**Background**

A national postal operator is renewing the drives of its parcel sorters by tender. The gearboxes, control cabinets and cable harnesses stay. It needs an AC servo motor with a holding brake, an absolute encoder and a helical pinion that drives the existing gearbox. The contract is for 5,000 a year.

**Goals**

- 750 W: 2.39 N m at 3,000 rpm, 7.16 N m peak, 5,000 rpm top speed.
- With the power off, the brake holds the rated torque.
- Position is known after a power cut: 65,536 steps a turn, with whole turns counted.
- Cogging is under 2 % of rated torque, for slow creeping.
- A fitter can change the motor while the gearbox stays closed. Later motors may come from other suppliers, so the motor has the common 80 mm servo face: pilot 70 h7, four 7 mm holes on a 90 mm circle, shaft 16 h6 x 40 with a 5 mm keyway.
- Delivered price: 480 euros at most.

**Constraints**

- Gearbox face: spigot 72 h7, 1.5 mm high, and four M6 threads on a 90 mm circle.
- The gearbox wheel fixes the pinion: 36 teeth, module 0.8, 15 degrees left-hand, profile shift -0.8, in mesh from 11 to 24 mm past that face.
- Drive: three-phase 200 V, 4.4 A continuous and 13.4 A peak; 24 V ±10 % at 0.4 A for the brake; 5 V, a 3.6 V battery line and RS-485 for the encoder. The harness has a six-way plug for each lead.
- Room: 310 mm long, 90 mm wide, 60 mm above the shaft's axis, leads aside.
- Mass: 6 kg at most, as one fitter lifts it into place.
- Halls at 0 to 40 °C with paper dust and wet cleaning: IP55, except at the shaft opening and the plugs.
- The maker builds small electric motors. Its casting machines take parts up to 60 mm deep, and it can cut gear teeth but not grind them.

The designer's answer:

Stations are in mm from the motor's mounting face, positive toward the encoder.

**What the teeth ask of the shaft**

1. **Tooth load.** The pitch diameter is 0.8 x 36 / cos 15° = 29.8 mm. Peak torque gives 7.16 / 0.0149 = 480 N along the pitch circle, 181 N radially and 480 x tan 15° = 129 N of thrust. I design for 515 N across the shaft and 147 N along it.

**Joining a standard motor to a closed gearbox**

2. **The pinion gets its own shaft and bearing.** A pinion straight on the motor shaft would be simplest. But 515 N at station -78.5 bends the 16 mm shaft by 515 x (78.5³ - 38.5³) / (3 x 210,000 x 3,217) = 0.11 mm at the teeth, twice the 0.05 mm allowed for backlash. Changing the motor would also open the gearbox. So an adapter holds a 6005 bearing and a lip seal, and stays on the gearbox.

3. **A sleeve, not a coupling.** A coupling half of about 17 mm, then two 12 mm bearings one width apart, would make the unit about 323 mm long; 310 is allowed. Instead, the hollow rear of the pinion shaft swallows the motor shaft, and the unit is 276 mm long. The two shafts act as one in three bearings. The 6005 carries about 515 x 85.5 / 47.1 = 935 N at peak.

4. **A clamp carries the torque.** The sleeve is slit, and a ring with one M5 screw squeezes it. At 6 kN and a friction of 0.12, 0.12 x 6,000 x 0.016 = 11.5 N m against 7.16. A plug in the adapter plate gives access to the screw. The motor's key stays out.

5. **One bearing locates everything.** The 6204 at the front of the motor takes the thrust, held by a retainer and a circlip. The 6005's outer ring floats 0.4 mm each way, and the rear 6202 floats against a wave washer. Over 145 mm and 80 K, steel and aluminium part by 0.13 mm, which the floats take.

**Torque inside an 80 mm square**

6. **Rotor size.** The rotor is 35 mm across and 60 long. Rated torque asks 2.39 / (2π x 0.0175² x 0.06) = 21 kPa of shear, modest for neodymium magnets. The glass bandage is 0.3 mm thick over the crowns. At 5,000 rpm each 13.3 g magnet pulls about 57 N, which puts about 4 MPa in the bandage.

7. **One stator ring, not twelve segments.** Separately wound segments would hold more copper, but need twelve accurate joints. The price decides for whole ring sheets, wound by needle through 2 mm slot mouths. Each coil has 43 turns of 0.8 mm wire.

8. **Crowned magnets.** Eight poles face twelve teeth. Magnets with an 8.5 mm crown instead of concentric arcs bring the cogging down to an estimated 0.01 N m.

**Holding still, and knowing where**

9. **The brake sits between rotor and rear bearing.** Behind that bearing, its dust would share a room with the optical disc. Six springs of 38.5 N press a friction disc on two faces: 2 x 0.3 x 231 x 0.0248 = 3.4 N m. With friction at 0.25 and springs 10 % weak, 2.6 N m are left. Spacers set the 0.2 mm gap, so nobody adjusts it. The 75 ohm coil draws 24 / 75 = 0.32 A.

10. **The encoder reads light for angle and a magnet for turns.** A geared turn counter would add wear; the drive already offers a battery line. The glass disc's hub slides on the shaft, is set with a feeler gauge and is locked by two set screws.

**Housings that open in layers**

11. **The frame is extruded.** At 91.5 mm it is too deep for the casting machines, and milling it from solid would turn about three quarters of the block into chips. The extrusion brings its own screw ports.

12. **Aluminium throughout.** Frame and adapter castings hold about 0.3 litres of metal. Iron would add about 1.3 kg and take 5.2 kg past the 6 kg limit.

13. **Joints and leads.** Four spigots of 72 mm align the motor's sections, each with an O-ring squeezed 23 %. Both leads leave on top through low outlets, so the body ends 52.3 mm above the axis. A flange crimped on the power lead takes pull. Its phase cores end on a ring-shaped board behind the coils, its earth core on a lug under the outlet, and its brake pair runs along the brake's rim to a plug.

**Making**

- Front flange, brake bracket, rear housing and encoder cover: die-cast A380, at most 50.5 mm deep where the machines take 60, with 0.7 to 1 degree of outside draft; spigots, registers and bearing seats are turned.
- Adapter plate and housing: A356 from gravity dies, which suit the 16 mm thick plate better than pressure casting, where thick metal traps pores.
- Stator and rotor sheets: 0.5 mm M400-50A, stamped, 120 of each.
- Shafts, brake hub and clamp ring: C45, turned; the shafts' bearing seats are ground.
- Pinion: 16MnCr5, hobbed and case-hardened. Only its bore is ground, as the teeth can't be.
- Brake: armature and plate blanked and ground flat, magnet body and spacers turned from free-cutting steel, disc pressed from phenolic friction compound.
- Insulators, bobbin and outlets in glass-filled PBT; encoder base in PPS, for the heat; lead seal in nitrile rubber.
- Bought: bearings with C3 play and grease for 150 °C, lip seal, magnets, code disc, LED, circlips, keys, plugs.

**Assembly and service**

1. Build the rotor on its shaft; add retainer, front bearing, circlip and flange.
2. Wind the stator and shrink the frame over it. Lower the frame over the standing rotor.
3. Press on the brake hub. At 30 mm it can't pass the connection board's 22 mm bore, so it must follow the stator. The shaft's drive end stands on an anvil, so no ball carries the force.
4. Solder the phases; fit the bracket, the tested brake, the rear bearing (pressed on the same way) and the rear housing.
5. Fit encoder base, disc and board; set the gap; close the cover and both outlets.
6. Build the adapter aside, slide it on, tighten the four motor screws, then the clamp.

To change a motor, lock off the drive's supply and turn the shaft against the closed brake until the clamp screw lies under the plug. The brake slips at about 3.4 N m and the teeth and clamp are designed for 7.16, so a dead brake coil is no obstacle. Before release, this needs a tool that turns and locks the sorter's driven side, tried on a loaded sorter, as nothing else holds the sorter once the clamp is slack. Lock the tool, slacken the screw and take out four M6 screws.

**Check against the brief**

- 750 W: 2.39 x 314 = 751 W. I estimate 2.6 N m at 4.4 A. The wire runs at 8.8 A/mm², so the heating is to be tested.
- Peak torque: estimated at 7.2 N m at 13.4 A, almost no margin; to be tested.
- 5,000 rpm: at an estimated 0.59 N m/A the winding gives about 178 V hot, but a tenth more, some 196 V, with magnets 80 K colder. That is too near the 200 V supply to show it: the cold voltage under load is to be worked out, and the buyer asked whether the drive can weaken the field; to be tested under load.
- Holding rated torque: 2.6 N m by the sum above, with weak springs and low friction; the warm lining's friction is to be tested. The coil is estimated to release the brake up to a gap of 0.33 mm, which leaves only 0.13 mm for wear, less up to 0.065 mm of tolerance. How many stops after power cuts that allows must be worked out. It is a holding brake, not one for daily stops.
- Position: 65,536 steps and turn counting are provided. The board runs at an estimated 100 °C, hence chips of 125 °C grade; to be tested.
- Cogging under 2 %: estimated below 1 %, to be tested.
- Motor change with the gearbox closed: not met until the turning tool exists; the model still lacks it. Until the new motor is in, the pinion shaft hangs in one bearing and its seal may weep; the tilt at the lip has yet to be calculated.
- Motor face, gearbox face and pinion: met. The motor has a 70 h7 pilot, four 7 mm holes on a 90 mm circle and a 16 h6 x 40 shaft with a 5 mm keyway; the adapter has a 72 H7 recess 2 mm deep and four 6.6 mm holes on 90 mm; the pinion has 36 teeth, module 0.8, 15° left-hand, shift -0.8, from 11 to 24 mm.
- Drive supply: at 0 °C the brake coil has 69 ohm, so it draws 26.4 / 69 = 0.38 A of the 0.4 allowed. To stay under, its order must ask for at least 72 ohm at 20 °C. The encoder uses the 5 V, battery and RS-485 lines. Both leads end in six-way plugs, whose type the buyer has yet to confirm.
- Room: met, 276 of 310 long, 80 of 90 wide, 52.3 of 60 above the axis.
- Mass: met on an estimate of 5.2 kg, against 6.
- IP55 and 0 to 40 °C: to be tested.
- Price: not costed, so the 480 euros aren't shown; parts, work and carriage are to be summed for 5,000 a year. The one-piece stator ring, extruded frame, unground teeth and standard bearings serve it.
- Weak spot: three bearings on one stiff shaft. The 6005's seat may lie an estimated 0.08 mm off line at worst, more than the play absorbs. Close registers limit this. Before release, the load it adds to the 6005's 935 N needs a sum, and the registers tighter tolerances if that is too much; bearing temperature is to be tested.

design.py (build123d, millimetres) builds the pieces and their assembly, and ends with product, the parts list, where each made piece names the folder of its shop programs. Its other words: bodies: what moves as one, the first standing still; joins: how the copies of a body hold; joints: a tree, each at 0 in the pose drawn; after: joints that move first; stops: copies that meet at the end of a range; springs: their two ends; cables: drawn only; order: each copy with the way it comes from, and how far; show: about six seconds of the product at work; yearly: how many are made in a year; spec: the ratings, loads, sizes and flows of such a product; drives: what moves each axis; tolerances: datums, sizes and fits that matter, by piece. Part 1 of 3:

FILE: design.py
"""750 W AC servo motor with holding brake, absolute encoder and a helical pinion adapter.

Pieces are drawn with z along the shaft and y up. A station (a name that ends in _Z) is measured from
the motor's mounting face, positive toward the encoder.
"""
import math

from build123d import *


# ---- Motor outside
FRAME = 80
AXIS_HEIGHT = FRAME / 2
RELIEF, RELIEF_R, LOBE_R, CORNER_R = 25.5, 6, 2, 6
EAR_Z, FRAME_Z, LINE_Z, BRACKET_Z, HOUSING_Z, COVER_Z, END_Z = 8, 13.5, 21, 105, 111, 156, 189.5
LINE_W, LINE_DEPTH, SEAM = 0.5, 0.2, 0.5
BOLT_R, EAR_HOLE = 45, 7  # the 80 mm servo flange: 4 holes on a 90 circle
PILOT_D, PILOT_H = 70, 3  # 70 h7
PORT_X, PORT_Y = 34.7, 20.2
COVER_NOTCH_X, COVER_NOTCH_Y, COVER_SEAT_Z = 30.5, 16.2, 181
LABEL_W, LABEL_L, LABEL_T, LABEL_Z = 36, 38, 0.2, 55

# ---- Joints between the housing sections
REGISTER_D, SPIGOT_H, SPIGOT_BORE, FIT = 72, 4.5, 67, 0.03
REGISTER_DEPTH = SPIGOT_H + 0.5
ORING_BORE, ORING_CORD, ORING_GROOVE_D, ORING_GROOVE_W, ORING_AT = 69, 1.5, 69.7, 2, 2  # 23 % of squeeze
ORING_RAMP, ORING_RAMP_L = 0.5, 0.9
LEAD_IN, STOCK, DRAFT, CORE_DRAFT = 0.4, 0.5, 1, 2
CLEAR = {2.5: 2.9, 3: 3.4, 4: 4.5, 5: 5.5, 6: 6.6}
PITCH = {2.5: 0.45, 3: 0.5, 4: 0.7, 5: 0.8, 6: 1, 10: 1.5}
PRESS, LIGHT_PRESS, SHRINK_FIT, BEARING_FIT, CLOSE_FIT = 0.03, 0.02, 0.09, 0.01, 0.016

# ---- Ball bearings: bore, outside, width, outside of the inner ring
FRONT_BEARING, REAR_BEARING, PINION_BEARING = (20, 47, 14, 28.6), (15, 35, 11, 21.4), (25, 47, 12, 32)
FRONT_BEARING_Z, REAR_BEARING_Z, PINION_BEARING_Z = 0, 145, -46.1
BEARING_FLOAT = 0.4  # each way, of the pinion's bearing: the front bearing alone locates both shafts
FLOAT_FRONT_Z, FLOAT_BACK_Z = PINION_BEARING_Z - BEARING_FLOAT, PINION_BEARING_Z + PINION_BEARING[2] + BEARING_FLOAT

# ---- Front flange and retainer
BOSS_R, BOSS_FRONT_Z, BEARING_LIP_D = 26, -2.5, 41
FLANGE_WEB_Z, FLANGE_WEB_T, PILOT_BORE, RIB_W = 1, 4, 66, 3
RETAINER_D, RETAINER_T, RETAINER_SCREW_R = 66, 3, 29.5
RETAINER_Z = FRONT_BEARING_Z + FRONT_BEARING[2]
RETAINER_ANGLES = (90, 210, 330)
PORT_CBORE_D, FLANGE_CBORE_Z, LOBE_CORE_D = 7.5, 4.5, 5.5
RIM_CORE, RIM_CORE_D = (36.3, 12.6), 3.6

# ---- Stator
SHEET, SHEETS, CORE_Z = 0.5, 120, 27
CORE_L = SHEET * SHEETS
CORE_END_Z = CORE_Z + CORE_L
TEETH, STATOR_D, STATOR_BORE, FRAME_BORE = 12, 71, 36, 70
TOOTH_W, SHOE_X, YOKE_X, SLOT_MOUTH, SLOT_R = 5.2, 19, 31.5, 2, 0.4
HALF_PITCH = math.tan(math.pi / TEETH)
CAP_SADDLE, CAP_FLANGE, CAP_H, LINER_T, LINER_END = 2.8, 1.4, 7.8, 0.25, 2.3  # 2.5 of creepage from winding to core
WEDGE_STEM_T, WEDGE_STEM_R = 0.5, 32
TURNS, WIRE_D, NEEDLE_LANE, COIL_X, COIL_LEAD_X, COIL_LEAD_Y = 43, 0.8, 1.7, 20.4, 28.5, 2.3  # 0.59 N m an ampere, hot
PIN_D, PIN_L, PIN_HOLE_D, PIN_NOTCH_W, PIN_NOTCH_Y, PIN_Z = 3, 6, 2.98, 3.1, 33.8, 71  # ISO 2338, under the label; it guides the core in, and keys it when hot
SEAT_CONE_Z, SEAT_CONE_L = CORE_END_Z + 1, 2
BOARD_T, LINK_BOARD_D, LINK_BOARD_BORE, PHASE_PAD_X = 1.6, 64, 22, 23.4
LINK_BOARD_Z = CORE_END_Z + CAP_H
PHASE_ANGLES = (60, 90, 120)

# ---- Rotor
POLES, ROTOR_CORE_D, MAGNET_D, BANDAGE_D, BANDAGE_BORE, MAGNET_ARC = 8, 28, 34.4, 35, 31, 39
CROWN_R = 8.5  # the crowned poles keep the cogging under 1 % of the rated torque
POLE_RIB_W, POLE_RIB_H, STACK_HOLE_D, STACK_HOLE_R, RING_T, RING_D = 1.2, 0.8, 1.5, 12, 3, 34
SHAFT_D, SHAFT_END_Z, KEY_W, KEY_L, KEY_DEPTH = 16, -40, 5, 30, 3  # 16 h6 with a DIN 6885 keyway
SHOULDER_R, COLLAR_D, CORE_SEAT_D, NECK_D, HUB_SEAT_D = 1, 25, 20, 19.6, 18
TAIL_D, STUB_D, STUB_Z, TAIL_Z, STUB_PLAY = 12, 8, 160, 171, 0.01
SMALL_KEY, SMALL_KEY_L, SMALL_KEY_DEPTH, SMALL_KEY_RISE = 4, 10, 2.5, 1.8  # DIN 6885 A 4 x 4 x 10
CLIP_T, CLIP_GROOVE_W, CLIP_20_GROOVE, CLIP_25_GROOVE = 1.2, 1.3, 19, 23.9  # DIN 471
BORE_CLIP_T, BORE_CLIP_GROOVE_W, BORE_CLIP_GROOVE = 1.75, 1.85, 49.5  # DIN 472
WAVE_H, WAVE_T, WAVE_BORE, WAVE_PRELOAD = 1.5, 0.4, 28, 0.2

# ---- Brake
# 231 N of springs hold 3.4 N m; at 120 C and 21.6 V the coil lifts them across a gap of up to 0.33.
BRAKE_Z, BRAKE_D, BRAKE_BORE, BRAKE_CIRCLE_R, AIR_GAP = 105, 68, 20, 30.2, 0.2
BRAKE_PLATE_D, BRAKE_PLATE_T, BRAKE_PLATE_BORE, DISC_T, ARMATURE_D, ARMATURE_T, MAGNET_BODY_L = 66.8, 3, 38, 4, 66, 4, 27.3
DISC_Z = BRAKE_Z + BRAKE_PLATE_T
ARMATURE_Z = DISC_Z + DISC_T
MAGNET_BODY_Z = ARMATURE_Z + ARMATURE_T + AIR_GAP
BRAKE_BACK_Z = MAGNET_BODY_Z + MAGNET_BODY_L
DISC_D, LINING_BORE, DISC_WEB_T, DISC_COLLAR_D, DISC_COLLAR_L, DISC_WAIST = 54, 45, 3, 36, 3, -0.5
HUB_D, HUB_AF, HUB_L, HUB_FLAT_L, HUB_LEAD, HUB_PLAY, HUB_CORNER_R, HUB_ROOM = 30, 24, 11, 7, 1, 0.15, 3, 1.5
HUB_Z = ARMATURE_Z - HUB_ROOM - HUB_L
SPACER_D, SPACER_BORE, SPACER_SEAT_D, SPACER_SEAT_L = 5, 3.2, 5.1, 2
SPACER_L = MAGNET_BODY_Z + SPACER_SEAT_L - DISC_Z
NOTCH_W, NOTCH_R = 5.2, BRAKE_CIRCLE_R - 0.3  # only the flanks of a notch touch its spacer
CLOSING_ANGLES, MOUNTING_ANGLES, CLOSING_THREAD_L, HEAD_HOLE_D, HEAD_HOLE_L = (10, 130, 250), (70, 190, 310), 8, 6, 3
SPRING_ANGLES = [a + side * 20 for a in CLOSING_ANGLES for side in (-1, 1)]
SPRING_D, SPRING_WIRE, SPRING_POCKET_D, SPRING_POCKET_L = 4.8, 0.85, 5.1, 16
GROOVE_IN_D, GROOVE_OUT_D, GROOVE_L, POTTING_T = 35, 53.6, 22.8, 0.8
BOBBIN_WALL, BOBBIN_D, BRAKE_COIL_D = 1, 52.6, 52.4
WIRE_WAY_ANGLE, WIRE_HOLE_D, WIRE_HOLE_R, WIRE_NOTCH_W, WIRE_NOTCH_R, CHANNEL_D, CHANNEL_R = 90, 8, 28.5, 5, 31.2, 8, 35.3
COIL_EXIT_D, COIL_EXIT_L, COIL_EXIT_ANGLE, COIL_BUSH_L, BRAKE_SOCKET_R, BRAKE_SOCKET_ANGLE = 3, 8, 155, 4.5, 28, 128
BRACKET_WEB_T, BRACKET_BOSS_D, BRACKET_BOSS_H = 3.5, 7, 0.9

# ---- Rear housing and cover, inside
HOUSING_DRAFT, COVER_DRAFT, WALL = 0.7, 0.8, 3.5
ROOM_D, REAR_BOSS_D, REAR_HOLE_D = 71, 42, 24
DECK_Z = COVER_Z + SPIGOT_H
WAVE_SEAT_Z = REAR_BEARING_Z + REAR_BEARING[2] + WAVE_H
TIE_HEAD_Z = COVER_Z - 4.5

# ---- Encoder
BASE_D, BASE_WALL, BASE_SCREW_R, BASE_PILOT_H, BASE_PILOT_PLAY = 56, 2, 22.8, 2, 0.05
POST_R, POST_D, POST_HOLE, POST_ANGLES = 25, 5.5, 1.75, (50, 130, 245)
DOWEL_R, DOWEL_D, DOWEL_HOLE_D, DOWEL_SLOT_L, DOWEL_POST_D, DOWEL_ANGLE = 25.5, 1.95, 2, 2.6, 4, 145
CODE_DISC_D, CODE_DISC_BORE, CODE_DISC_T, CODE_DISC_Z, TRACK_R = 42, 12, 1, 172, 18
DISC_CENTRING = 0.1  # each way: the disc's track is centred under a microscope before its glue is cured
ENCODER_HUB_D, ENCODER_FLANGE_D, HUB_TRAVEL = 16, 22, 2  # the hub slides on the shaft's stub, so that the reading gap can be set
HUB_SCREW_Z, HUB_SCREW_L, HUB_SCREW_ANGLES, KEY_SLOT_W, KEY_SLOT_Z = 166, 4, (210, 300), 6, 163.5
TURN_MAGNET_D, TURN_MAGNET_T, TURN_MAGNET_Z, GLUE_GAP = 10, 3, 175, 0.05  # 35 mT at the turn counter, five times the brake's stray field
ENCODER_BOARD_D, ENCODER_BOARD_BORE, ENCODER_BOARD_Z = 57, 14, 174.6
LED_Z, LED_ANGLE, SOCKET_Y = 165.5, 270, 24

# ---- Cable outlets
POWER_W, POWER_Z, POWER_STEP_Z, POWER_END_Z = 21, 87.5, 102, 113
POWER_H, POWER_SIDE_H, POWER_TAIL_H, POWER_CROWN_W = 12.3, 11, 8.8, 12
POWER_SCREW_X, POWER_SCREW_Z, OUTLET_SEAT_H, OUTLET_WALL, OUTLET_NOTCH_W = 7.5, 108, 6, 2, 5
OUTLET_ROOM_H, EARTH_ROOM_W, EARTH_ROOM_END_Z = 10, 7.4, 111.4
LEAD_SLOT_W, LEAD_SLOT_L, LEAD_SLOT_Z = 15, 6, 97
SEAL_SQUEEZE, SEAL_BAND, SEAL_PLUG_L, SEAL_COLLAR, SEAL_COLLAR_T = 0.5, 3, 4.5, 0.9, 1
POWER_CORE_D, PHASE_ROW, BRAKE_CORE_D, BRAKE_ROW = 1.6, (5, 0, -5), 1.1, (2.5, -2.5)
EARTH_THREAD_L, EARTH_HOLE_L, EARTH_WASHER_T, LUG_T, LUG_BEND_AT, LUG_BEND, LUG_BARREL_D, LUG_BARREL_L = 4.9, 5.7, 0.4, 0.6, 3.5, 25, 2.6, 4
POWER_LEAD_D, ELBOW_D, ELBOW_R, ELBOW_AXIS_H = 7, 8.4, 5.5, 5.2
ELBOW_SQUEEZE, ANCHOR_W, ANCHOR_H, ANCHOR_T, FERRULE_L, ANCHOR_PLAY = 0.2, 15, 9.6, 1.2, 2, 0.2
ANCHOR_Z = POWER_Z + OUTLET_WALL + ANCHOR_PLAY
ANCHOR_RIB_X, ANCHOR_RIB_T = 5.6, 1.1
SIGNAL_W, SIGNAL_L, SIGNAL_H, SIGNAL_Z, SIGNAL_SCREW_X = 22, 12, 10.5, 165, 8.2
SIGNAL_LEAD_D, BUSH_D, BUSH_H, SIGNAL_SEAT_Y = 6, 9, 8, 39.6

# ---- Adapter
PLATE_Z, PAD_Z, FLANGE_BACK_Z, FACE_Z = -16, -18.5, -51, -61
PLATE_R, PAD_BLEND, NECK_AF, NECK_CUT, ADAPTER_FLANGE, ADAPTER_R = 7, 2, 58, 5.7, 78, 5
RECESS_D, RECESS_Z, DISH_D, DISH_Z, SEAL_BOSS_D, SEAL_Z = 72, -59, 65, -54, 46, -57
SEAL = (25, 35, 7)  # DIN 3760
SEAL_TRACK_D = 24.95  # within the seal's 25 h11, and under the bore of the bearing that passes over it
SEAL_STOP_D, SEAL_STOP_T, NECK_BORE, PLATE_BORE, PLATE_SPIGOT_H = 32, 1.5, 48, 44, 3
NECK_SCREW_R, NECK_CBORE_D, NECK_CBORE_Z = 30, 9, -9
PLUG_X, PLUG_Z, PLUG_L = -10.5, -9, 8
MODULE, PINION_TEETH, HELIX, SHIFT, BACKLASH = 0.8, 36, -15, -0.8, 0.05  # the tip is 30 across
PINION_Z, PINION_W, PINION_BORE, TIP_Z, CENTRE_HOLE_D, KEYWAY_ANGLE, TOOTH_CHAMFER = -85, 13, 12, -86.5, 3, 149, 0.4
PITCH_D = MODULE * PINION_TEETH / math.cos(math.radians(HELIX))
PINION_D = PITCH_D + 2 * MODULE * (1 + SHIFT)
SLEEVE_D, SLEEVE_BODY_D, SLEEVE_COLLAR_D, SLEEVE_COLLAR_L, SLIT_W, SLIT_L = 19, 22, 30, 3, 2, 24
CLAMP_D, CLAMP_W, CLAMP_SCREW_X, CLAMP_SEAT_Y, CLAMP_TURN = 38, 11, -13.5, 6.5, -5
CLAMP_PIN_L, CLAMP_PIN_R, CLAMP_PIN_HOLE_D = 10, 8.3, 3.3  # ISO 2338; it keeps the slack ring on the sleeve, slit over slit
BALANCE_HOLE_D, BALANCE_ANGLES = 4, (-20, -42)  # in the clamp ring; they offset the slits and the screw's pocket
BALANCE_HOLE_R = (SLEEVE_D + CLAMP_D) / 4
SLEEVE_ROOM = 1.5  # from the motor shaft's shoulder and from its end
SLEEVE_END_Z = -PILOT_H - SLEEVE_ROOM
CLAMP_Z = SLEEVE_END_Z - CLAMP_W / 2
SLIT_ANGLE = 180 + CLAMP_TURN - KEYWAY_ANGLE

UP = (Align.CENTER, Align.CENTER, Align.MIN)
DOWN = (Align.CENTER, Align.CENTER, Align.MAX)


def polar(r, angle):
    return r * math.cos(math.radians(angle)), r * math.sin(math.radians(angle))


def pinwheel(x, y):
    return [(x, y), (-y, x), (-x, -y), (y, -x)]


def lean(height, angle):
    return abs(height) * math.tan(math.radians(angle))


def level(z):
    return Plane.XY.offset(z)


def top_side(y):
    """A plane on top of the motor: its x is the piece's -x, its y the station."""
    return Plane(origin=(0, y, 0), x_dir=(-1, 0, 0), z_dir=(0, 1, 0))


TIE_PORTS, COVER_PORTS = pinwheel(PORT_X, PORT_Y), pinwheel(-PORT_X, PORT_Y)
BOLTS, NECK_SCREWS = pinwheel(*polar(BOLT_R, 45)), pinwheel(*polar(NECK_SCREW_R, 45))
BALANCE_HOLES = [polar(BALANCE_HOLE_R, a) for a in BALANCE_ANGLES]
RETAINER_SCREWS = [polar(RETAINER_SCREW_R, a) for a in RETAINER_ANGLES]
CLOSING_SCREWS, MOUNTING_SCREWS, SPRING_PLACES = ([polar(BRAKE_CIRCLE_R, a) for a in angles] for angles in (CLOSING_ANGLES, MOUNTING_ANGLES, SPRING_ANGLES))
SPACER_PLACES = CLOSING_SCREWS + MOUNTING_SCREWS
BASE_SCREWS = [polar(BASE_SCREW_R, a) for a in (0, 180)]
POSTS, DOWELS = [polar(POST_R, a) for a in POST_ANGLES], [polar(DOWEL_R, DOWEL_ANGLE + a) for a in (0, 180)]
WIRE_WAY, COIL_EXIT = polar(WIRE_HOLE_R, WIRE_WAY_ANGLE), polar(GROOVE_OUT_D / 2, COIL_EXIT_ANGLE)


# ======================================================================== shared sketches
def section(points, rounds=()):
    """A half section through the axis from (radius, z) points; rounds: (point number, radius)."""
    with BuildSketch(Plane.XZ) as sketch:
        with BuildLine():
            Polyline(*points, close=True)
        make_face()
        for k, radius in rounds:
            fillet(sketch.vertices().sort_by_distance((*points[k], 0))[0], radius)
    return sketch.sketch


def ring_section(bore, d, z0, z1, edge=0):
    a, b = bore / 2, d / 2
    if not edge:
        return section([(a, z0), (b, z0), (b, z1), (a, z1)])
    return section([(a + edge, z0), (b - edge, z0), (b, z0 + edge), (b, z1 - edge), (b - edge, z1), (a + edge, z1), (a, z1 - edge), (a, z0 + edge)])


def frame_outline(z):
    """The square with relieved corners that all sections of the motor share."""
    with BuildSketch(level(z)) as sketch:
        Rectangle(FRAME, FRAME)
        with GridLocations(FRAME, FRAME, 2, 2):
            RectangleRounded(FRAME - 2 * RELIEF, FRAME - 2 * RELIEF, RELIEF_R, mode=Mode.SUBTRACT)
        fillet([v for v in sketch.vertices() if max(abs(v.X), abs(v.Y)) > FRAME / 2 - 0.01], LOBE_R)
    return sketch.sketch


def neck_outline(z, across):
    with BuildSketch(level(z)) as sketch:
        Rectangle(across, across)
        chamfer(sketch.vertices(), NECK_CUT)
        fillet(sketch.vertices(), 1.5)
    return sketch.sketch


def spigot_stock(face_z, way, bore):
    """The cast ring from which a spigot is turned; way is +1 toward the encoder."""
    r, top = REGISTER_D / 2 + STOCK, face_z + way * (SPIGOT_H + STOCK)
    return section([(bore / 2, face_z), (r + lean(SPIGOT_H + STOCK, CORE_DRAFT), face_z), (r, top), (bore / 2, top)])


def spigot_cut(face_z, way):
    """What the lathe takes off a joint face and its spigot, with the O-ring's groove."""
    r, g = (REGISTER_D - FIT) / 2, ORING_GROOVE_D / 2
    steps = [(FRAME, 0), (r, 0), (r, ORING_AT - ORING_GROOVE_W / 2), (g, ORING_AT - ORING_GROOVE_W / 2), (g, ORING_AT + ORING_GROOVE_W / 2),
             (r, ORING_AT + ORING_GROOVE_W / 2), (r, SPIGOT_H - LEAD_IN), (r - LEAD_IN, SPIGOT_H), (0, SPIGOT_H), (0, SPIGOT_H + 2), (FRAME, SPIGOT_H + 2)]
    return section([(x, face_z + way * h) for x, h in steps])


def register_cut(face_z, way):
    """What the lathe takes off a joint face and the bore that receives a spigot; way points into the piece."""
    r = REGISTER_D / 2
    steps = [(FRAME, 0), (r + ORING_RAMP, 0), (r, ORING_RAMP_L), (r, REGISTER_DEPTH), (0, REGISTER_DEPTH), (0, -2), (FRAME, -2)]
    return section([(x, face_z + way * h) for x, h in steps])


def circles(plane, places, d):
    with BuildSketch(plane) as sketch:
        with Locations(*places):
            Circle(d / 2)
    return sketch.sketch


def edges_at(part, z):
    return part.edges().filter_by(lambda e: abs(e.bounding_box().min.Z - z) < 0.01 and abs(e.bounding_box().max.Z - z) < 0.01)


def drill_depth(size, thread_depth):
    """The full diameter of a blind tapped hole goes two pitches past its thread."""
    return thread_depth + 2 * PITCH[size]


def tapped_hole(size, depth):
    """A blind thread that runs down from z = 0, with the core hole and the drill's point below it."""
    core = (size - PITCH[size]) / 2
    with BuildPart() as hole:
        end = -drill_depth(size, depth)
        revolve(section([(0, 0), (size / 2, 0), (size / 2, -depth), (core, -depth), (core, end), (0, end - lean(core, 20))]), Axis.Z)
    return hole.part


def facing_out(r, angle, z):
    """A plane that touches the cylinder of radius r, with its normal outward."""
    return Plane(origin=(*polar(r, angle), z), x_dir=(0, 0, 1), z_dir=(*polar(1, angle), 0))


def facing_front(z):
    return Plane(origin=(0, 0, z), x_dir=(1, 0, 0), z_dir=(0, 0, -1))


def seen_from_front(places):
    return [(x, -y) for x, y in places]


# ======================================================================== adapter
NECK_THREAD_L, PLUG_THREAD_L, CAST_STOCK = 11, 11, 1


def adapter_housing_casting():
    front, back = FACE_Z - CAST_STOCK, PAD_Z + CAST_STOCK
    seat = PINION_BEARING[1] / 2 - CAST_STOCK
    shoulder = FLOAT_FRONT_Z + CAST_STOCK
    with BuildPart() as part:
        with BuildSketch(level(FLANGE_BACK_Z)):
            RectangleRounded(ADAPTER_FLANGE + 0.2, ADAPTER_FLANGE + 0.2, ADAPTER_R)
        extrude(amount=front - FLANGE_BACK_Z, taper=DRAFT)
        extrude(neck_outline(FLANGE_BACK_Z, NECK_AF + 2 * lean(PAD_Z - FLANGE_BACK_Z, 0.8)), back - FLANGE_BACK_Z, taper=0.8)
        fillet([e for e in part.edges() if abs(e.center().Z - FLANGE_BACK_Z) < 0.01 and max(abs(e.center().X), abs(e.center().Y)) < NECK_AF / 2 + 2], 1.5)
        dish = [(0, front), (RECESS_D / 2 - CAST_STOCK, front), (RECESS_D / 2 - CAST_STOCK - 0.15, RECESS_Z - CAST_STOCK), (DISH_D / 2 + 0.05, RECESS_Z - CAST_STOCK), (DISH_D / 2 - 0.5, DISH_Z),
                (SEAL_BOSS_D / 2 + 0.4, DISH_Z), (SEAL_BOSS_D / 2, SEAL_Z), (SEAL[1] / 2 - CAST_STOCK, SEAL_Z), (SEAL[1] / 2 - CAST_STOCK - 0.4, SEAL_Z + SEAL[2] - CAST_STOCK),
                (SEAL_STOP_D / 2 - CAST_STOCK, SEAL_Z + SEAL[2] - CAST_STOCK), (SEAL_STOP_D / 2 - CAST_STOCK - 0.1, SEAL_Z + SEAL[2] + SEAL_STOP_T + CAST_STOCK),
                (BEARING_LIP_D / 2 - CAST_STOCK - 0.1, SEAL_Z + SEAL[2] + SEAL_STOP_T + CAST_STOCK), (BEARING_LIP_D / 2 - CAST_STOCK, shoulder),
                (seat - 0.3, shoulder), (NECK_BORE / 2 - CAST_STOCK, back), (0, back)]
        revolve(section(dish, [(4, 2), (5, 1.2), (6, 1.2)]), Axis.Z, mode=Mode.SUBTRACT)
    return part.part


def make_adapter_housing():
    seat, clip = PINION_BEARING[1] / 2, FLOAT_BACK_Z
    stop = SEAL_Z + SEAL[2]
    with BuildPart() as part:
        add(adapter_housing_casting())
        revolve(section([(FRAME, FACE_Z), (RECESS_D / 2 + LEAD_IN, FACE_Z), (RECESS_D / 2, FACE_Z + LEAD_IN), (RECESS_D / 2, RECESS_Z), (0, RECESS_Z), (0, FACE_Z - 2), (FRAME, FACE_Z - 2)]), Axis.Z, mode=Mode.SUBTRACT)
        bore = [(0, SEAL_Z), (SEAL[1] / 2 + LEAD_IN, SEAL_Z), (SEAL[1] / 2, SEAL_Z + LEAD_IN), (SEAL[1] / 2, stop), (SEAL_STOP_D / 2, stop), (SEAL_STOP_D / 2, stop + SEAL_STOP_T),
                (BEARING_LIP_D / 2, stop + SEAL_STOP_T), (BEARING_LIP_D / 2, FLOAT_FRONT_Z), (seat, FLOAT_FRONT_Z), (seat, clip + BORE_CLIP_T - BORE_CLIP_GROOVE_W),
                (BORE_CLIP_GROOVE / 2, clip + BORE_CLIP_T - BORE_CLIP_GROOVE_W), (BORE_CLIP_GROOVE / 2, clip + BORE_CLIP_T), (seat, clip + BORE_CLIP_T), (seat, clip + 4),
                (NECK_BORE / 2, clip + 5), (NECK_BORE / 2, PAD_Z - LEAD_IN), (NECK_BORE / 2 + LEAD_IN, PAD_Z), (FRAME, PAD_Z), (FRAME, PAD_Z + 2), (0, PAD_Z + 2)]
        revolve(section(bore), Axis.Z, mode=Mode.SUBTRACT)
        extrude(circles(level(FACE_Z), BOLTS, CLEAR[6]), FLANGE_BACK_Z - FACE_Z, mode=Mode.SUBTRACT)
        with Locations(level(PAD_Z)), Locations(*NECK_SCREWS):
            add(tapped_hole(5, NECK_THREAD_L), mode=Mode.SUBTRACT)
    return part.part


def adapter_plate_casting():
    front = PAD_Z - PLATE_SPIGOT_H - CAST_STOCK
    with BuildPart() as part:
        with BuildSketch(level(CAST_STOCK)):
            RectangleRounded(FRAME, FRAME, PLATE_R)
        extrude(amount=PLATE_Z - CAST_STOCK, taper=DRAFT)
        extrude(neck_outline(PLATE_Z, NECK_AF + 1.2), PAD_Z - CAST_STOCK - PLATE_Z, taper=3)
        on_face = part.edges().filter_by(lambda e: abs(e.center().Z - PLATE_Z) < 0.01)
        fillet([e for e in on_face if max(abs(e.center().X), abs(e.center().Y)) < NECK_AF / 2 + 2], PAD_BLEND)
        fillet([e for e in part.edges() if abs(e.center().Z - PLATE_Z) < 0.01 and max(abs(e.center().X), abs(e.center().Y)) > FRAME / 2 - 4], 0.8)
        revolve(section([(0, PLATE_Z), (NECK_BORE / 2 + CAST_STOCK + 0.4, PLATE_Z), (NECK_BORE / 2 + CAST_STOCK, front), (0, front)]), Axis.Z)
        bore = PLATE_BORE / 2 - CAST_STOCK
        revolve(section([(0, CAST_STOCK), (bore, CAST_STOCK), (bore - lean(front - CAST_STOCK, CORE_DRAFT), front), (0, front)]), Axis.Z, mode=Mode.SUBTRACT)
    return part.part


def make_adapter_plate():
    r, tip, floor = (NECK_BORE - CLOSE_FIT) / 2, PAD_Z - PLATE_SPIGOT_H, -PILOT_H - 0.5
    with BuildPart() as part:
        add(adapter_plate_casting())
        cut = [(FRAME, 0), (PILOT_D / 2 + LEAD_IN, 0), (PILOT_D / 2, -LEAD_IN), (PILOT_D / 2, floor), (PLATE_BORE / 2, floor), (PLATE_BORE / 2, tip),
               (r - LEAD_IN, tip), (r, tip + LEAD_IN), (r, PAD_Z), (FRAME, PAD_Z), (FRAME, tip - 3), (0, tip - 3), (0, 3), (FRAME, 3)]
        revolve(section(cut), Axis.Z, mode=Mode.SUBTRACT)
        extrude(circles(level(0), BOLTS, 6), PLATE_Z, mode=Mode.SUBTRACT)
        with Locations(level(floor)), Locations(*NECK_SCREWS):
            CounterBoreHole(CLEAR[5] / 2, NECK_CBORE_D / 2, floor - NECK_CBORE_Z)
        access = [(-PLUG_X, PLUG_Z)]
        extrude(circles(top_side(AXIS_HEIGHT), access, 10 - PITCH[10]), -AXIS_HEIGHT + 10, mode=Mode.SUBTRACT)
        extrude(circles(top_side(AXIS_HEIGHT), access, 10), -PLUG_THREAD_L, mode=Mode.SUBTRACT)
    return part.part


def gear_outline():
    """The involute teeth in the transverse plane, with a tooth on +x."""
    helix, normal = math.radians(HELIX), math.radians(20)
    pressure = math.atan(math.tan(normal) / math.cos(helix))
    base, tip, root = PITCH_D / 2 * math.cos(pressure), PINION_D / 2, PINION_D / 2 - 2.25 * MODULE
    involute = lambda a: math.tan(a) - a
    thick = (MODULE * (math.pi / 2 + 2 * SHIFT * math.tan(normal)) - BACKLASH) / math.cos(helix)
    half = lambda r: math.degrees(thick / PITCH_D + involute(pressure) - involute(math.acos(min(base / r, 1))))
    radii = [root + (tip - root) * k / 3 for k in range(4)]
    step = 360 / PINION_TEETH
    with BuildSketch() as sketch:
        with BuildLine():
            for k in range(PINION_TEETH):
                a = k * step
                Spline(*[polar(r, a - half(r)) for r in radii])
                ThreePointArc(polar(tip, a - half(tip)), polar(tip, a), polar(tip, a + half(tip)))
                Spline(*[polar(r, a + half(r)) for r in radii[::-1]])
                ThreePointArc(polar(root, a + half(root)), polar(root, a + step / 2), polar(root, a + step - half(root)))
        make_face()
    return sketch.face()


def make_pinion():
    twist = math.degrees(PINION_W * math.tan(math.radians(HELIX)) / (PITCH_D / 2))
    with BuildPart() as part:
        add(Solid.extrude_linear_with_rotation(gear_outline(), (0, 0, 0), (0, 0, PINION_W), twist))
        r, tip = PINION_BORE / 2, PINION_D / 2
        for z, way in ((0, 1), (PINION_W, -1)):
            revolve(section([(tip - TOOTH_CHAMFER - 1, z - way), (tip + 1, z - way), (tip + 1, z + way * (TOOTH_CHAMFER + 1))]), Axis.Z, mode=Mode.SUBTRACT)
        revolve(section([(0, 0), (r, 0), (r, PINION_W - 0.5), (r + 0.5, PINION_W), (0, PINION_W)]), Axis.Z, mode=Mode.SUBTRACT)
        Box(r + SMALL_KEY_RISE, SMALL_KEY, PINION_W, align=(Align.MIN, Align.CENTER, Align.MIN), mode=Mode.SUBTRACT)
    return part.part


PINION_SHOULDER_Z = PINION_Z + PINION_W
PINION_KEY_Z = PINION_Z + PINION_W / 2
SLEEVE_BORE_Z = SHAFT_END_Z - SLEEVE_ROOM


def pinion_shaft_outline():
    """(radius, z) from the pinion's end to the slit sleeve."""
    seat, journal, collar = (PINION_BORE + PRESS) / 2, (PINION_BEARING[0] + BEARING_FIT) / 2, PINION_BEARING_Z + PINION_BEARING[2]
    track = SEAL_TRACK_D / 2
    return [(seat - 0.5, TIP_Z), (seat, TIP_Z + 0.5), (seat, PINION_SHOULDER_Z), (track - 0.6, PINION_SHOULDER_Z), (track, PINION_SHOULDER_Z + 1.5),
            (track, PINION_BEARING_Z), (journal, PINION_BEARING_Z + LEAD_IN), (journal, collar),
            (SLEEVE_COLLAR_D / 2, collar), (SLEEVE_COLLAR_D / 2, collar + SLEEVE_COLLAR_L), (SLEEVE_BODY_D / 2, collar + SLEEVE_COLLAR_L), (SLEEVE_BODY_D / 2, SLEEVE_END_Z - CLAMP_W),
            ((SLEEVE_D - 0.02) / 2, SLEEVE_END_Z - CLAMP_W), ((SLEEVE_D - 0.02) / 2, SLEEVE_END_Z - LEAD_IN), (SLEEVE_D / 2 - LEAD_IN, SLEEVE_END_Z)]


def keyway(radius, z, length, width):
    """A round-ended seat on the +x side of a shaft, drawn on its floor."""
    with BuildSketch(Plane.YZ.offset(radius)) as sketch:
        with Locations((0, z)):
            SlotOverall(length, width, rotation=90)
    return sketch.sketch


def make_pinion_shaft():
    r, centre = SHAFT_D / 2, CENTRE_HOLE_D / 2
    with BuildPart() as part:
        hollow = [(r + LEAD_IN, SLEEVE_END_Z), (r, SLEEVE_END_Z - LEAD_IN), (r, SLEEVE_BORE_Z), (r - 0.5, SLEEVE_BORE_Z), (r - 0.5, SLEEVE_BORE_Z - 0.5), (0, SLEEVE_BORE_Z - 0.5 - lean(r - 0.5, 20))]
        revolve(section([(0, TIP_Z + centre / math.tan(math.radians(30))), (centre, TIP_Z), *pinion_shaft_outline(), *hollow]), Axis.Z)
        revolve(ring_section(CLIP_25_GROOVE, SLEEVE_COLLAR_D, PINION_BEARING_Z - CLIP_GROOVE_W, PINION_BEARING_Z), Axis.Z, mode=Mode.SUBTRACT)
        extrude(keyway(PINION_BORE / 2 - SMALL_KEY_DEPTH, PINION_KEY_Z, SMALL_KEY_L, SMALL_KEY), SMALL_KEY, mode=Mode.SUBTRACT)
        extrude(keyway(0, SLEEVE_END_Z, 2 * SLIT_L, SLIT_W).rotate(Axis.Z, SLIT_ANGLE), SLEEVE_BODY_D, mode=Mode.SUBTRACT)
        extrude(circles(facing_out(0, SLIT_ANGLE + 180, CLAMP_Z), [(0, 0)], CLAMP_PIN_HOLE_D), SLEEVE_D, mode=Mode.SUBTRACT)
    return part.part


def make_clamp_ring():
    with BuildPart() as part:
        revolve(ring_section(SLEEVE_D, CLAMP_D, -CLAMP_W / 2, CLAMP_W / 2, LEAD_IN), Axis.Z)
        screw = [(-CLAMP_SCREW_X, 0)]
        extrude(circles(top_side(CLAMP_SEAT_Y), screw, NECK_CBORE_D), CLAMP_D, mode=Mode.SUBTRACT)
        extrude(circles(top_side(0), screw, CLEAR[5]), CLAMP_D, mode=Mode.SUBTRACT)
        extrude(circles(top_side(0), screw, 5), -CLAMP_D, mode=Mode.SUBTRACT)
        Box(CLAMP_D, SLIT_W, CLAMP_W, align=(Align.MAX, Align.CENTER, Align.CENTER), mode=Mode.SUBTRACT)
        extrude(circles(Plane.YZ, [(0, 0)], PIN_HOLE_D), CLAMP_D, mode=Mode.SUBTRACT)
        extrude(circles(level(-CLAMP_W / 2), BALANCE_HOLES, BALANCE_HOLE_D), CLAMP_W, mode=Mode.SUBTRACT)
    return part.part


# ======================================================================== motor housings
def pocket_outline(z, inner, outer, ribs, bosses=(), boss_d=0):
    """A ring-shaped cored pocket, parted by radial ribs and screw bosses."""
    with BuildSketch(level(z)) as sketch:
        Circle(outer)
        Circle(inner, mode=Mode.SUBTRACT)
        for a in ribs:
            Rectangle(FRAME, RIB_W, rotation=a, align=(Align.MIN, Align.CENTER), mode=Mode.SUBTRACT)
        for a in bosses:
            Rectangle(FRAME, boss_d, rotation=a, align=(Align.MIN, Align.CENTER), mode=Mode.SUBTRACT)
        fillet(sketch.vertices(), 1.5)
    return sketch.sketch


def front_flange_casting():
    seat, nose, boss_end = FRONT_BEARING[1] / 2 - STOCK, -PILOT_H - STOCK, RETAINER_Z + STOCK
    between = [a + 60 for a in RETAINER_ANGLES]
    with BuildPart() as part:
        with BuildSketch(level(EAR_Z)):
            RectangleRounded(FRAME, FRAME, CORNER_R)
        extrude(amount=-EAR_Z - STOCK, taper=DRAFT)
        extrude(frame_outline(EAR_Z), FRAME_Z + STOCK - EAR_Z, taper=DRAFT)
        chamfer(edges_at(part, FRAME_Z + STOCK), STOCK + SEAM)
        revolve(section([(0, 0), (PILOT_D / 2 + STOCK + 0.15, 0), (PILOT_D / 2 + STOCK, nose), (0, nose)]), Axis.Z)
        revolve(spigot_stock(FRAME_Z, 1, 0), Axis.Z)
        tip = FRAME_Z + SPIGOT_H + STOCK
        bore = [(0, nose), (PILOT_BORE / 2 + 0.05, nose), (PILOT_BORE / 2, BOSS_FRONT_Z), (BEARING_LIP_D / 2 - STOCK, BOSS_FRONT_Z), (BEARING_LIP_D / 2 - STOCK - 0.15, FRONT_BEARING_Z + STOCK),
                (seat - 0.3, FRONT_BEARING_Z + STOCK), (seat + 0.15, boss_end), (SPIGOT_BORE / 2 - 0.35, boss_end), (SPIGOT_BORE / 2 - 0.2, tip), (0, tip)]
        revolve(section(bore), Axis.Z, mode=Mode.SUBTRACT)
        extrude(pocket_outline(BOSS_FRONT_Z, BOSS_R, PILOT_BORE / 2 - 0.1, between), FLANGE_WEB_Z - BOSS_FRONT_Z, taper=3, mode=Mode.SUBTRACT)
        extrude(pocket_outline(boss_end, BOSS_R + 0.3, SPIGOT_BORE / 2 - 0.45, between, RETAINER_ANGLES, 6), FLANGE_WEB_Z + FLANGE_WEB_T - boss_end, taper=3, mode=Mode.SUBTRACT)
        fillet(edges_at(part, FLANGE_WEB_Z) + edges_at(part, FLANGE_WEB_Z + FLANGE_WEB_T), 0.5)
        extrude(circles(level(-STOCK), BOLTS, EAR_HOLE - 0.6), EAR_Z + STOCK, taper=CORE_DRAFT, mode=Mode.SUBTRACT)
        extrude(circles(level(-STOCK), TIE_PORTS, PORT_CBORE_D - 0.8), FLANGE_CBORE_Z, taper=3, mode=Mode.SUBTRACT)
        extrude(circles(level(FRAME_Z + STOCK), TIE_PORTS, CLEAR[4] - 0.5), -7, taper=3, mode=Mode.SUBTRACT)
        extrude(circles(level(FRAME_Z + STOCK), COVER_PORTS, LOBE_CORE_D), -FRAME_Z + 2, taper=3, mode=Mode.SUBTRACT)
        extrude(circles(level(-STOCK), pinwheel(*RIM_CORE) + pinwheel(*RIM_CORE[::-1]), RIM_CORE_D), 9, taper=3, mode=Mode.SUBTRACT)
    return part.part


BOSS_END_Z = RETAINER_Z - 0.2  # the retainer bears on the outer ring, even on one that is 0.12 under its width


def make_front_flange():
    pilot, seat = (PILOT_D - FIT) / 2, FRONT_BEARING[1] / 2
    with BuildPart() as part:
        add(front_flange_casting())
        revolve(section([(FRAME, 0), (pilot, 0), (pilot, -PILOT_H + LEAD_IN), (pilot - LEAD_IN, -PILOT_H), (0, -PILOT_H), (0, -PILOT_H - 2), (FRAME, -PILOT_H - 2)]), Axis.Z, mode=Mode.SUBTRACT)
        revolve(spigot_cut(FRAME_Z, 1), Axis.Z, mode=Mode.SUBTRACT)
        revolve(section([(0, -PILOT_H), (BEARING_LIP_D / 2, -PILOT_H), (BEARING_LIP_D / 2, FRONT_BEARING_Z), (seat, FRONT_BEARING_Z), (seat, BOSS_END_Z - LEAD_IN), (seat + LEAD_IN, BOSS_END_Z),
                         (SPIGOT_BORE / 2, BOSS_END_Z), (SPIGOT_BORE / 2, CORE_Z), (0, CORE_Z)]), Axis.Z, mode=Mode.SUBTRACT)
        extrude(circles(level(0), BOLTS, EAR_HOLE), EAR_Z, mode=Mode.SUBTRACT)
        with Locations(facing_front(0)), Locations(*seen_from_front(TIE_PORTS)):
            CounterBoreHole(CLEAR[4] / 2, PORT_CBORE_D / 2, FLANGE_CBORE_Z)
        extrude(circles(level(FLANGE_WEB_Z), RETAINER_SCREWS, CLEAR[3]), RETAINER_Z, mode=Mode.SUBTRACT)
    return part.part


def make_bearing_retainer():
    with BuildPart() as part:
        with BuildSketch():
            Circle(RETAINER_D / 2)
            Circle(BEARING_LIP_D / 2, mode=Mode.SUBTRACT)
            with Locations(*RETAINER_SCREWS):
                Circle(3 / 2, mode=Mode.SUBTRACT)
        extrude(amount=RETAINER_T)
    return part.part


PORT_D, PORT_THREAD_L = 4 - PITCH[4], 11


def frame_profile():
    """The extrusion, with a screw port in each of its eight lobes; four are used."""
    with BuildSketch(level(FRAME_Z)) as sketch:
        add(frame_outline(0))
        Circle(FRAME_BORE / 2, mode=Mode.SUBTRACT)
        with Locations(*TIE_PORTS):
            Circle(PORT_D / 2, mode=Mode.SUBTRACT)
        with Locations(*COVER_PORTS):
            Circle(PORT_D / 2, mode=Mode.SUBTRACT)
    return sketch.sketch


def make_frame():
    with BuildPart() as part:
        extrude(frame_profile(), BRACKET_Z - FRAME_Z)
        seat, mouth = STATOR_D / 2, REGISTER_D / 2
        revolve(section([(0, CORE_Z), (seat, CORE_Z), (seat, SEAT_CONE_Z), (mouth, SEAT_CONE_Z + SEAT_CONE_L), (mouth, BRACKET_Z), (0, BRACKET_Z)]), Axis.Z, mode=Mode.SUBTRACT)
        revolve(register_cut(FRAME_Z, 1), Axis.Z, mode=Mode.SUBTRACT)
        revolve(register_cut(BRACKET_Z, -1), Axis.Z, mode=Mode.SUBTRACT)
        extrude(circles(level(FRAME_Z), TIE_PORTS, 4), PORT_THREAD_L, mode=Mode.SUBTRACT)
        extrude(circles(level(BRACKET_Z), TIE_PORTS, 4), -PORT_THREAD_L, mode=Mode.SUBTRACT)
        with BuildSketch(top_side(AXIS_HEIGHT)):
            add(lead_slot(0))
        extrude(amount=-8, mode=Mode.SUBTRACT)
        extrude(circles(top_side(AXIS_HEIGHT), [(0, PIN_Z)], PIN_HOLE_D), -PIN_L, mode=Mode.SUBTRACT)
        with BuildSketch(level(LINE_Z)):
            Rectangle(FRAME + 2, FRAME + 2)
            Rectangle(FRAME - 2 * LINE_DEPTH, FRAME - 2 * LINE_DEPTH, mode=Mode.SUBTRACT)
        extrude(amount=LINE_W, mode=Mode.SUBTRACT)
    return part.part


OUTLET_THREAD_L = 5
BRACKET_WEB_Z = BRAKE_Z - BRACKET_WEB_T


def brake_bracket_casting():
    front, back, floor = BRACKET_Z - SPIGOT_H - STOCK, HOUSING_Z + SPIGOT_H + STOCK, BRAKE_Z + STOCK
    inner, hole = SPIGOT_BORE / 2 - STOCK, BRAKE_PLATE_BORE / 2
    with BuildPart() as part:
        extrude(frame_outline(BRACKET_Z - STOCK), HOUSING_Z - BRACKET_Z + 2 * STOCK, taper=DRAFT)
        revolve(spigot_stock(BRACKET_Z, -1, 0), Axis.Z)
        revolve(spigot_stock(HOUSING_Z, 1, 0), Axis.Z)
        bore = [(0, front), (SPIGOT_BORE / 2, front), (SPIGOT_BORE / 2 - lean(BRACKET_WEB_Z - front, 3), BRACKET_WEB_Z), (hole + 0.25, BRACKET_WEB_Z), (hole, floor),
                (inner - 0.25, floor), (inner + 0.1, back), (0, back)]
        revolve(section(bore, [(2, 0.5)]), Axis.Z, mode=Mode.SUBTRACT)
        extrude(circles(level(BRACKET_WEB_Z + 0.5), MOUNTING_SCREWS, BRACKET_BOSS_D), -BRACKET_BOSS_H - 0.5, taper=3)
        extrude(circles(level(BRACKET_WEB_Z), [WIRE_WAY], WIRE_HOLE_D), floor - BRACKET_WEB_Z, taper=3, mode=Mode.SUBTRACT)
    return part.part


def make_brake_bracket():
    with BuildPart() as part:
        add(brake_bracket_casting())
        revolve(spigot_cut(BRACKET_Z, -1), Axis.Z, mode=Mode.SUBTRACT)
        revolve(spigot_cut(HOUSING_Z, 1), Axis.Z, mode=Mode.SUBTRACT)
        r, top = SPIGOT_BORE / 2, HOUSING_Z + SPIGOT_H
        revolve(section([(0, BRAKE_Z), (r, BRAKE_Z), (r, top - LEAD_IN), (r + LEAD_IN, top), (0, top)]), Axis.Z, mode=Mode.SUBTRACT)
        extrude(circles(level(HOUSING_Z), TIE_PORTS, CLEAR[4]), BRACKET_Z - HOUSING_Z, mode=Mode.SUBTRACT)
        extrude(circles(level(BRAKE_Z), MOUNTING_SCREWS, 3), -SPIGOT_H, mode=Mode.SUBTRACT)
        extrude(circles(level(BRAKE_Z), CLOSING_SCREWS, HEAD_HOLE_D), -SPIGOT_H, mode=Mode.SUBTRACT)
        with Locations(top_side(AXIS_HEIGHT)), Locations((POWER_SCREW_X, POWER_SCREW_Z), (-POWER_SCREW_X, POWER_SCREW_Z)):
            add(tapped_hole(2.5, OUTLET_THREAD_L), mode=Mode.SUBTRACT)
        earth = [(0, POWER_SCREW_Z)]
        extrude(circles(top_side(AXIS_HEIGHT), earth, 3 - PITCH[3]), -EARTH_HOLE_L, mode=Mode.SUBTRACT)
        extrude(circles(top_side(AXIS_HEIGHT), earth, 3), -EARTH_THREAD_L, mode=Mode.SUBTRACT)
    return part.part


COVER_THREAD_L, BASE_BOSS_Z = 11.5, 153


def rear_housing_casting():
    front, deck, shoulder = HOUSING_Z - STOCK, DECK_Z - WALL, COVER_Z - WALL
    seat, room = REAR_BEARING[1] / 2 - STOCK, ROOM_D / 2
    with BuildPart() as part:
        extrude(frame_outline(front), COVER_Z + STOCK - front, taper=HOUSING_DRAFT)
        chamfer(edges_at(part, COVER_Z + STOCK), STOCK + SEAM)
        revolve(spigot_stock(COVER_Z, 1, 0), Axis.Z)
        inside = [(0, front), (room, front), (room - lean(shoulder - front, 1.5), shoulder), (room - 3.2, shoulder + 1), (room - 3.5, deck), (REAR_BOSS_D / 2 + 0.6, deck), (REAR_BOSS_D / 2, REAR_BEARING_Z - STOCK),
                  (seat + 0.15, REAR_BEARING_Z - STOCK), (seat - 0.3, WAVE_SEAT_Z - STOCK), (REAR_HOLE_D / 2 - STOCK, WAVE_SEAT_Z - STOCK), (REAR_HOLE_D / 2 - STOCK - 0.25, DECK_Z + STOCK), (0, DECK_Z + STOCK)]
        revolve(section(inside, [(2, 1), (4, 1.5), (5, 1.5)]), Axis.Z, mode=Mode.SUBTRACT)
        extrude(circles(level(deck + 0.5), BASE_SCREWS, 7.5), BASE_BOSS_Z - deck - 0.5, taper=3)
        extrude(circles(level(front), COVER_PORTS, LOBE_CORE_D + 0.9), 30, taper=1.8, mode=Mode.SUBTRACT)
        extrude(circles(level(front), TIE_PORTS, LOBE_CORE_D + 0.9), 28, taper=1.8, mode=Mode.SUBTRACT)
        extrude(circles(level(COVER_Z + STOCK), TIE_PORTS, CLEAR[4] - 0.3), -13, taper=2.5, mode=Mode.SUBTRACT)
        extrude(circles(level(COVER_Z + STOCK), COVER_PORTS, 3.2), -9, taper=2, mode=Mode.SUBTRACT)
    return part.part

def make_rear_housing():
    seat = REAR_BEARING[1] / 2
    with BuildPart() as part:
        add(rear_housing_casting())
        revolve(register_cut(HOUSING_Z, 1), Axis.Z, mode=Mode.SUBTRACT)
        revolve(spigot_cut(COVER_Z, 1), Axis.Z, mode=Mode.SUBTRACT)
        revolve(section([(0, REAR_BEARING_Z - 1), (seat + 1, REAR_BEARING_Z - 1), (seat, REAR_BEARING_Z), (seat, WAVE_SEAT_Z), (REAR_HOLE_D / 2, WAVE_SEAT_Z), (REAR_HOLE_D / 2, DECK_Z), (0, DECK_Z)]), Axis.Z, mode=Mode.SUBTRACT)
        with Locations(level(COVER_Z)), Locations(*TIE_PORTS):
            CounterBoreHole(CLEAR[4] / 2, PORT_CBORE_D / 2, COVER_Z - TIE_HEAD_Z)
        with Locations(level(COVER_Z)), Locations(*COVER_PORTS):
            add(tapped_hole(4, COVER_THREAD_L), mode=Mode.SUBTRACT)
        extrude(circles(level(DECK_Z), BASE_SCREWS, 3), BASE_BOSS_Z - DECK_Z - 1, mode=Mode.SUBTRACT)
    return part.part


def encoder_cover_casting():
    front, floor, room = COVER_Z - STOCK, END_Z - 2.5, ROOM_D / 2
    with BuildPart() as part:
        extrude(frame_outline(front), END_Z - front, taper=COVER_DRAFT)
        fillet(part.edges().group_by(Axis.Z)[-1], 0.8)
        revolve(section([(0, front), (room, front), (room - lean(COVER_SEAT_Z - 2.5 - front, 1.8), COVER_SEAT_Z - 2.5), (room - 3, COVER_SEAT_Z + 0.5), (room - 3.4, floor), (0, floor)], [(2, 2), (3, 2), (4, 2)]), Axis.Z, mode=Mode.SUBTRACT)
        with BuildSketch(level(COVER_SEAT_Z)):
            for k in range(4):
                with Locations(Rot(0, 0, 90 * k) * Pos(-COVER_NOTCH_X - 10, COVER_NOTCH_Y + 10)):
                    RectangleRounded(20, 20, 4)
        extrude(amount=END_Z - COVER_SEAT_Z + 1, taper=-CORE_DRAFT, mode=Mode.SUBTRACT)
        extrude(circles(level(front), TIE_PORTS, LOBE_CORE_D + 0.9), END_Z - 4 - front, taper=1.8, mode=Mode.SUBTRACT)
        extrude(circles(level(front), COVER_PORTS, LOBE_CORE_D + 0.5), COVER_SEAT_Z - 4 - front, taper=1.8, mode=Mode.SUBTRACT)
    return part.part


SIGNAL_HOLE_D = 6.5


def make_encoder_cover():
    with BuildPart() as part:
        add(encoder_cover_casting())
        revolve(register_cut(COVER_Z, 1), Axis.Z, mode=Mode.SUBTRACT)
        extrude(circles(level(COVER_SEAT_Z), COVER_PORTS, CLEAR[4]), -6, mode=Mode.SUBTRACT)
        with BuildSketch(top_side(SIGNAL_SEAT_Y)):
            with Locations((0, SIGNAL_Z)):
                RectangleRounded(SIGNAL_W + 1, SIGNAL_L + 1, 2.2)
        extrude(amount=1, mode=Mode.SUBTRACT)
        extrude(circles(top_side(SIGNAL_SEAT_Y), [(0, SIGNAL_Z)], SIGNAL_HOLE_D), -8, mode=Mode.SUBTRACT)
        extrude(circles(top_side(SIGNAL_SEAT_Y), [(SIGNAL_SCREW_X, SIGNAL_Z), (-SIGNAL_SCREW_X, SIGNAL_Z)], 2.5), -8, mode=Mode.SUBTRACT)
    return part.part


def make_label():
    with BuildPart() as part:
        with BuildSketch():
            RectangleRounded(LABEL_W, LABEL_L, 1.5)
        extrude(amount=LABEL_T)
    return part.part


# ======================================================================== stator
def slot_points(inset=0.0):
    """The half of a slot that lies beside the tooth on +x, from the shoe's tip to the slot's middle line."""
    side, shoe, yoke = TOOTH_W / 2 + inset, SHOE_X + inset, YOKE_X - inset
    tip = shoe * HALF_PITCH - SLOT_MOUTH / 2 * math.hypot(1, HALF_PITCH)
    return [(shoe, tip), (shoe, side), (yoke, side), (yoke, yoke * HALF_PITCH)]


def slot_outline(inset=0.0):
    """One slot, turned so that it lies about +x, with its mouth run out into the bore."""
    c, s = polar(1, -180 / TEETH)
    half = [(STATOR_BORE / 2 - 1.5, -SLOT_MOUTH / 2), *[(x * c - y * s, x * s + y * c) for x, y in slot_points(inset)]]
    return half + [(x, -y) for x, y in half[-2::-1]]


def make_stator_lamination():
    with BuildSketch() as slot:
        Polygon(*slot_outline(), align=None)
        fillet(slot.vertices(), SLOT_R)
    with BuildPart() as part:
        with BuildSketch():
            Circle((STATOR_D + SHRINK_FIT) / 2)
            Circle(STATOR_BORE / 2, mode=Mode.SUBTRACT)
            with PolarLocations(0, TEETH, 180 / TEETH):
                add(slot.sketch, mode=Mode.SUBTRACT)
            with Locations((0, PIN_NOTCH_Y)):
                RectangleRounded(PIN_NOTCH_W, PIN_L, SLOT_R, align=(Align.CENTER, Align.MIN), mode=Mode.SUBTRACT)
        extrude(amount=SHEET)
    return part.part


def make_slot_liner():
    outer, inner = slot_outline()[1:-1], slot_outline(LINER_T)[1:-1]
    with BuildPart() as part:
        with BuildSketch() as sketch:
            Polygon(*outer, *inner[::-1], align=None)
            fillet([v for v in sketch.vertices() if any(math.dist((v.X, v.Y), p) < 0.01 for p in outer[1:-1])], SLOT_R)
        extrude(amount=CORE_L + 2 * LINER_END)
    return part.part


def make_slot_wedge():
    """Its wings shut the slot's mouth and lap the liner up to the coils; its stem parts the two phases in the slot."""
    (shoe, _), (_, side), *_ = slot_points(LINER_T)
    wing = [(shoe, shoe * HALF_PITCH), (shoe, side), (COIL_X, side), (COIL_X, side + LINER_T), (shoe + LINER_T, side + LINER_T), (shoe + LINER_T, (shoe + LINER_T) * HALF_PITCH)]
    wing = [on_tooth(-180 / TEETH, x, y) for x, y in wing]
    with BuildPart() as part:
        with BuildSketch():
            Polygon(*wing, *[(x, -y) for x, y in wing[-2:0:-1]], align=None)
            with Locations((WEDGE_STEM_R, 0)):
                Rectangle(WEDGE_STEM_R - wing[0][0], WEDGE_STEM_T, align=(Align.MAX, Align.CENTER))
        extrude(amount=CORE_L + 2 * LINER_END)
    return part.part


def make_tooth_insulator():
    """It sits on the end of the tooth on +x, between the ends of two slot liners; z = 0 is the end of the core."""
    tip, wing = slot_points()[0][1], YOKE_X * HALF_PITCH - 0.3
    with BuildPart() as part:
        with BuildSketch(Plane.YZ.offset(SHOE_X - 0.3)) as saddle:
            Rectangle(TOOTH_W, CAP_SADDLE, align=(Align.CENTER, Align.MIN))
            fillet(saddle.vertices().group_by(Axis.Y)[-1], CAP_SADDLE - LINER_END)
        extrude(amount=YOKE_X - SHOE_X + 0.6)
        with BuildSketch():
            with Locations((SHOE_X, 0)):
                Rectangle(SHOE_X - STATOR_BORE / 2, 2 * tip, align=(Align.MAX, Align.CENTER))
            with Locations((YOKE_X, 0)):
                Rectangle(CAP_FLANGE, 2 * wing, align=(Align.MIN, Align.CENTER))
        extrude(amount=CAP_H, taper=DRAFT / 2)
    return part.part


def make_stator_coil():
    """The turns round the tooth on +x, as one solid, with both ends led to the connection board; z = 0 is the core's front."""
    side, reach, corner = TOOTH_W / 2 + LINER_T, CORE_L / 2 + CAP_SADDLE, CAP_SADDLE - LINER_END
    with BuildPart() as part:
        for x in (COIL_X, YOKE_X - LINER_T):
            build = x * HALF_PITCH - NEEDLE_LANE / 2 - side
            with BuildSketch(Plane.YZ.offset(x)):
                with Locations((0, CORE_L / 2)):
                    RectangleRounded(2 * (side + build), 2 * (reach + build), corner + build)
        loft(ruled=True)
        with BuildSketch(Plane.YZ):
            with Locations((0, CORE_L / 2)):
                RectangleRounded(2 * side, 2 * reach, corner)
        extrude(amount=STATOR_D, mode=Mode.SUBTRACT)
        extrude(circles(level(CORE_L + CAP_SADDLE + 1), [(COIL_LEAD_X, COIL_LEAD_Y), (COIL_LEAD_X, -COIL_LEAD_Y)], WIRE_D), CAP_H + BOARD_T - CAP_SADDLE)
    return part.part


def on_tooth(angle, x, y):
    c, s = polar(1, angle)
    return x * c - y * s, x * s + y * c


TOOTH_ANGLES = [PHASE_ANGLES[0] + k * 360 / TEETH for k in range(TEETH)]
PHASE_PADS = [on_tooth(a, PHASE_PAD_X, -COIL_LEAD_Y) for a in PHASE_ANGLES]
COIL_HOLE_D, PHASE_HOLE_D = 1, 1.2


def make_connection_board():
    with BuildPart() as part:
        with BuildSketch():
            Circle(LINK_BOARD_D / 2)
            Circle(LINK_BOARD_BORE / 2, mode=Mode.SUBTRACT)
            with Locations(*[on_tooth(a, COIL_LEAD_X, y) for a in TOOTH_ANGLES for y in (-COIL_LEAD_Y, COIL_LEAD_Y)]):
                Circle(COIL_HOLE_D / 2, mode=Mode.SUBTRACT)
            with Locations(*PHASE_PADS):
                Circle(PHASE_HOLE_D / 2, mode=Mode.SUBTRACT)
        extrude(amount=BOARD_T)
    return part.part


# ======================================================================== rotor
HUB_KEY_Z = HUB_Z + HUB_L / 2
SHAFT_KEY_Z = SHAFT_END_Z + KEY_L / 2


def motor_shaft_outline():
    """(radius, z) from the drive end to the encoder's stub."""
    end, front, core, hub, rear = SHAFT_D / 2 - 0.005, (FRONT_BEARING[0] + BEARING_FIT) / 2, (CORE_SEAT_D + PRESS) / 2, (HUB_SEAT_D + LIGHT_PRESS) / 2, (REAR_BEARING[0] + BEARING_FIT) / 2
    rear_end, stub = REAR_BEARING_Z + REAR_BEARING[2], (STUB_D - STUB_PLAY) / 2
    return [(end - 0.5, SHAFT_END_Z), (end, SHAFT_END_Z + 0.5), (end, -PILOT_H), (front - LEAD_IN, -PILOT_H), (front, -PILOT_H + LEAD_IN), (front, RETAINER_Z),
            (COLLAR_D / 2, RETAINER_Z), (COLLAR_D / 2, CORE_Z - RING_T), (core, CORE_Z - RING_T), (core, CORE_END_Z + RING_T), (NECK_D / 2, CORE_END_Z + RING_T + 1),
            (NECK_D / 2, HUB_Z), (hub, HUB_Z), (hub, HUB_Z + HUB_L), (hub - 0.15, HUB_Z + HUB_L + 1), (hub - 0.15, REAR_BEARING_Z), (rear, REAR_BEARING_Z), (rear, rear_end),
            (rear - 0.5, rear_end + 0.5), (TAIL_D / 2, rear_end + 0.5), (TAIL_D / 2, STUB_Z), (stub, STUB_Z), (stub, TAIL_Z - 0.5), (stub - 0.5, TAIL_Z)]
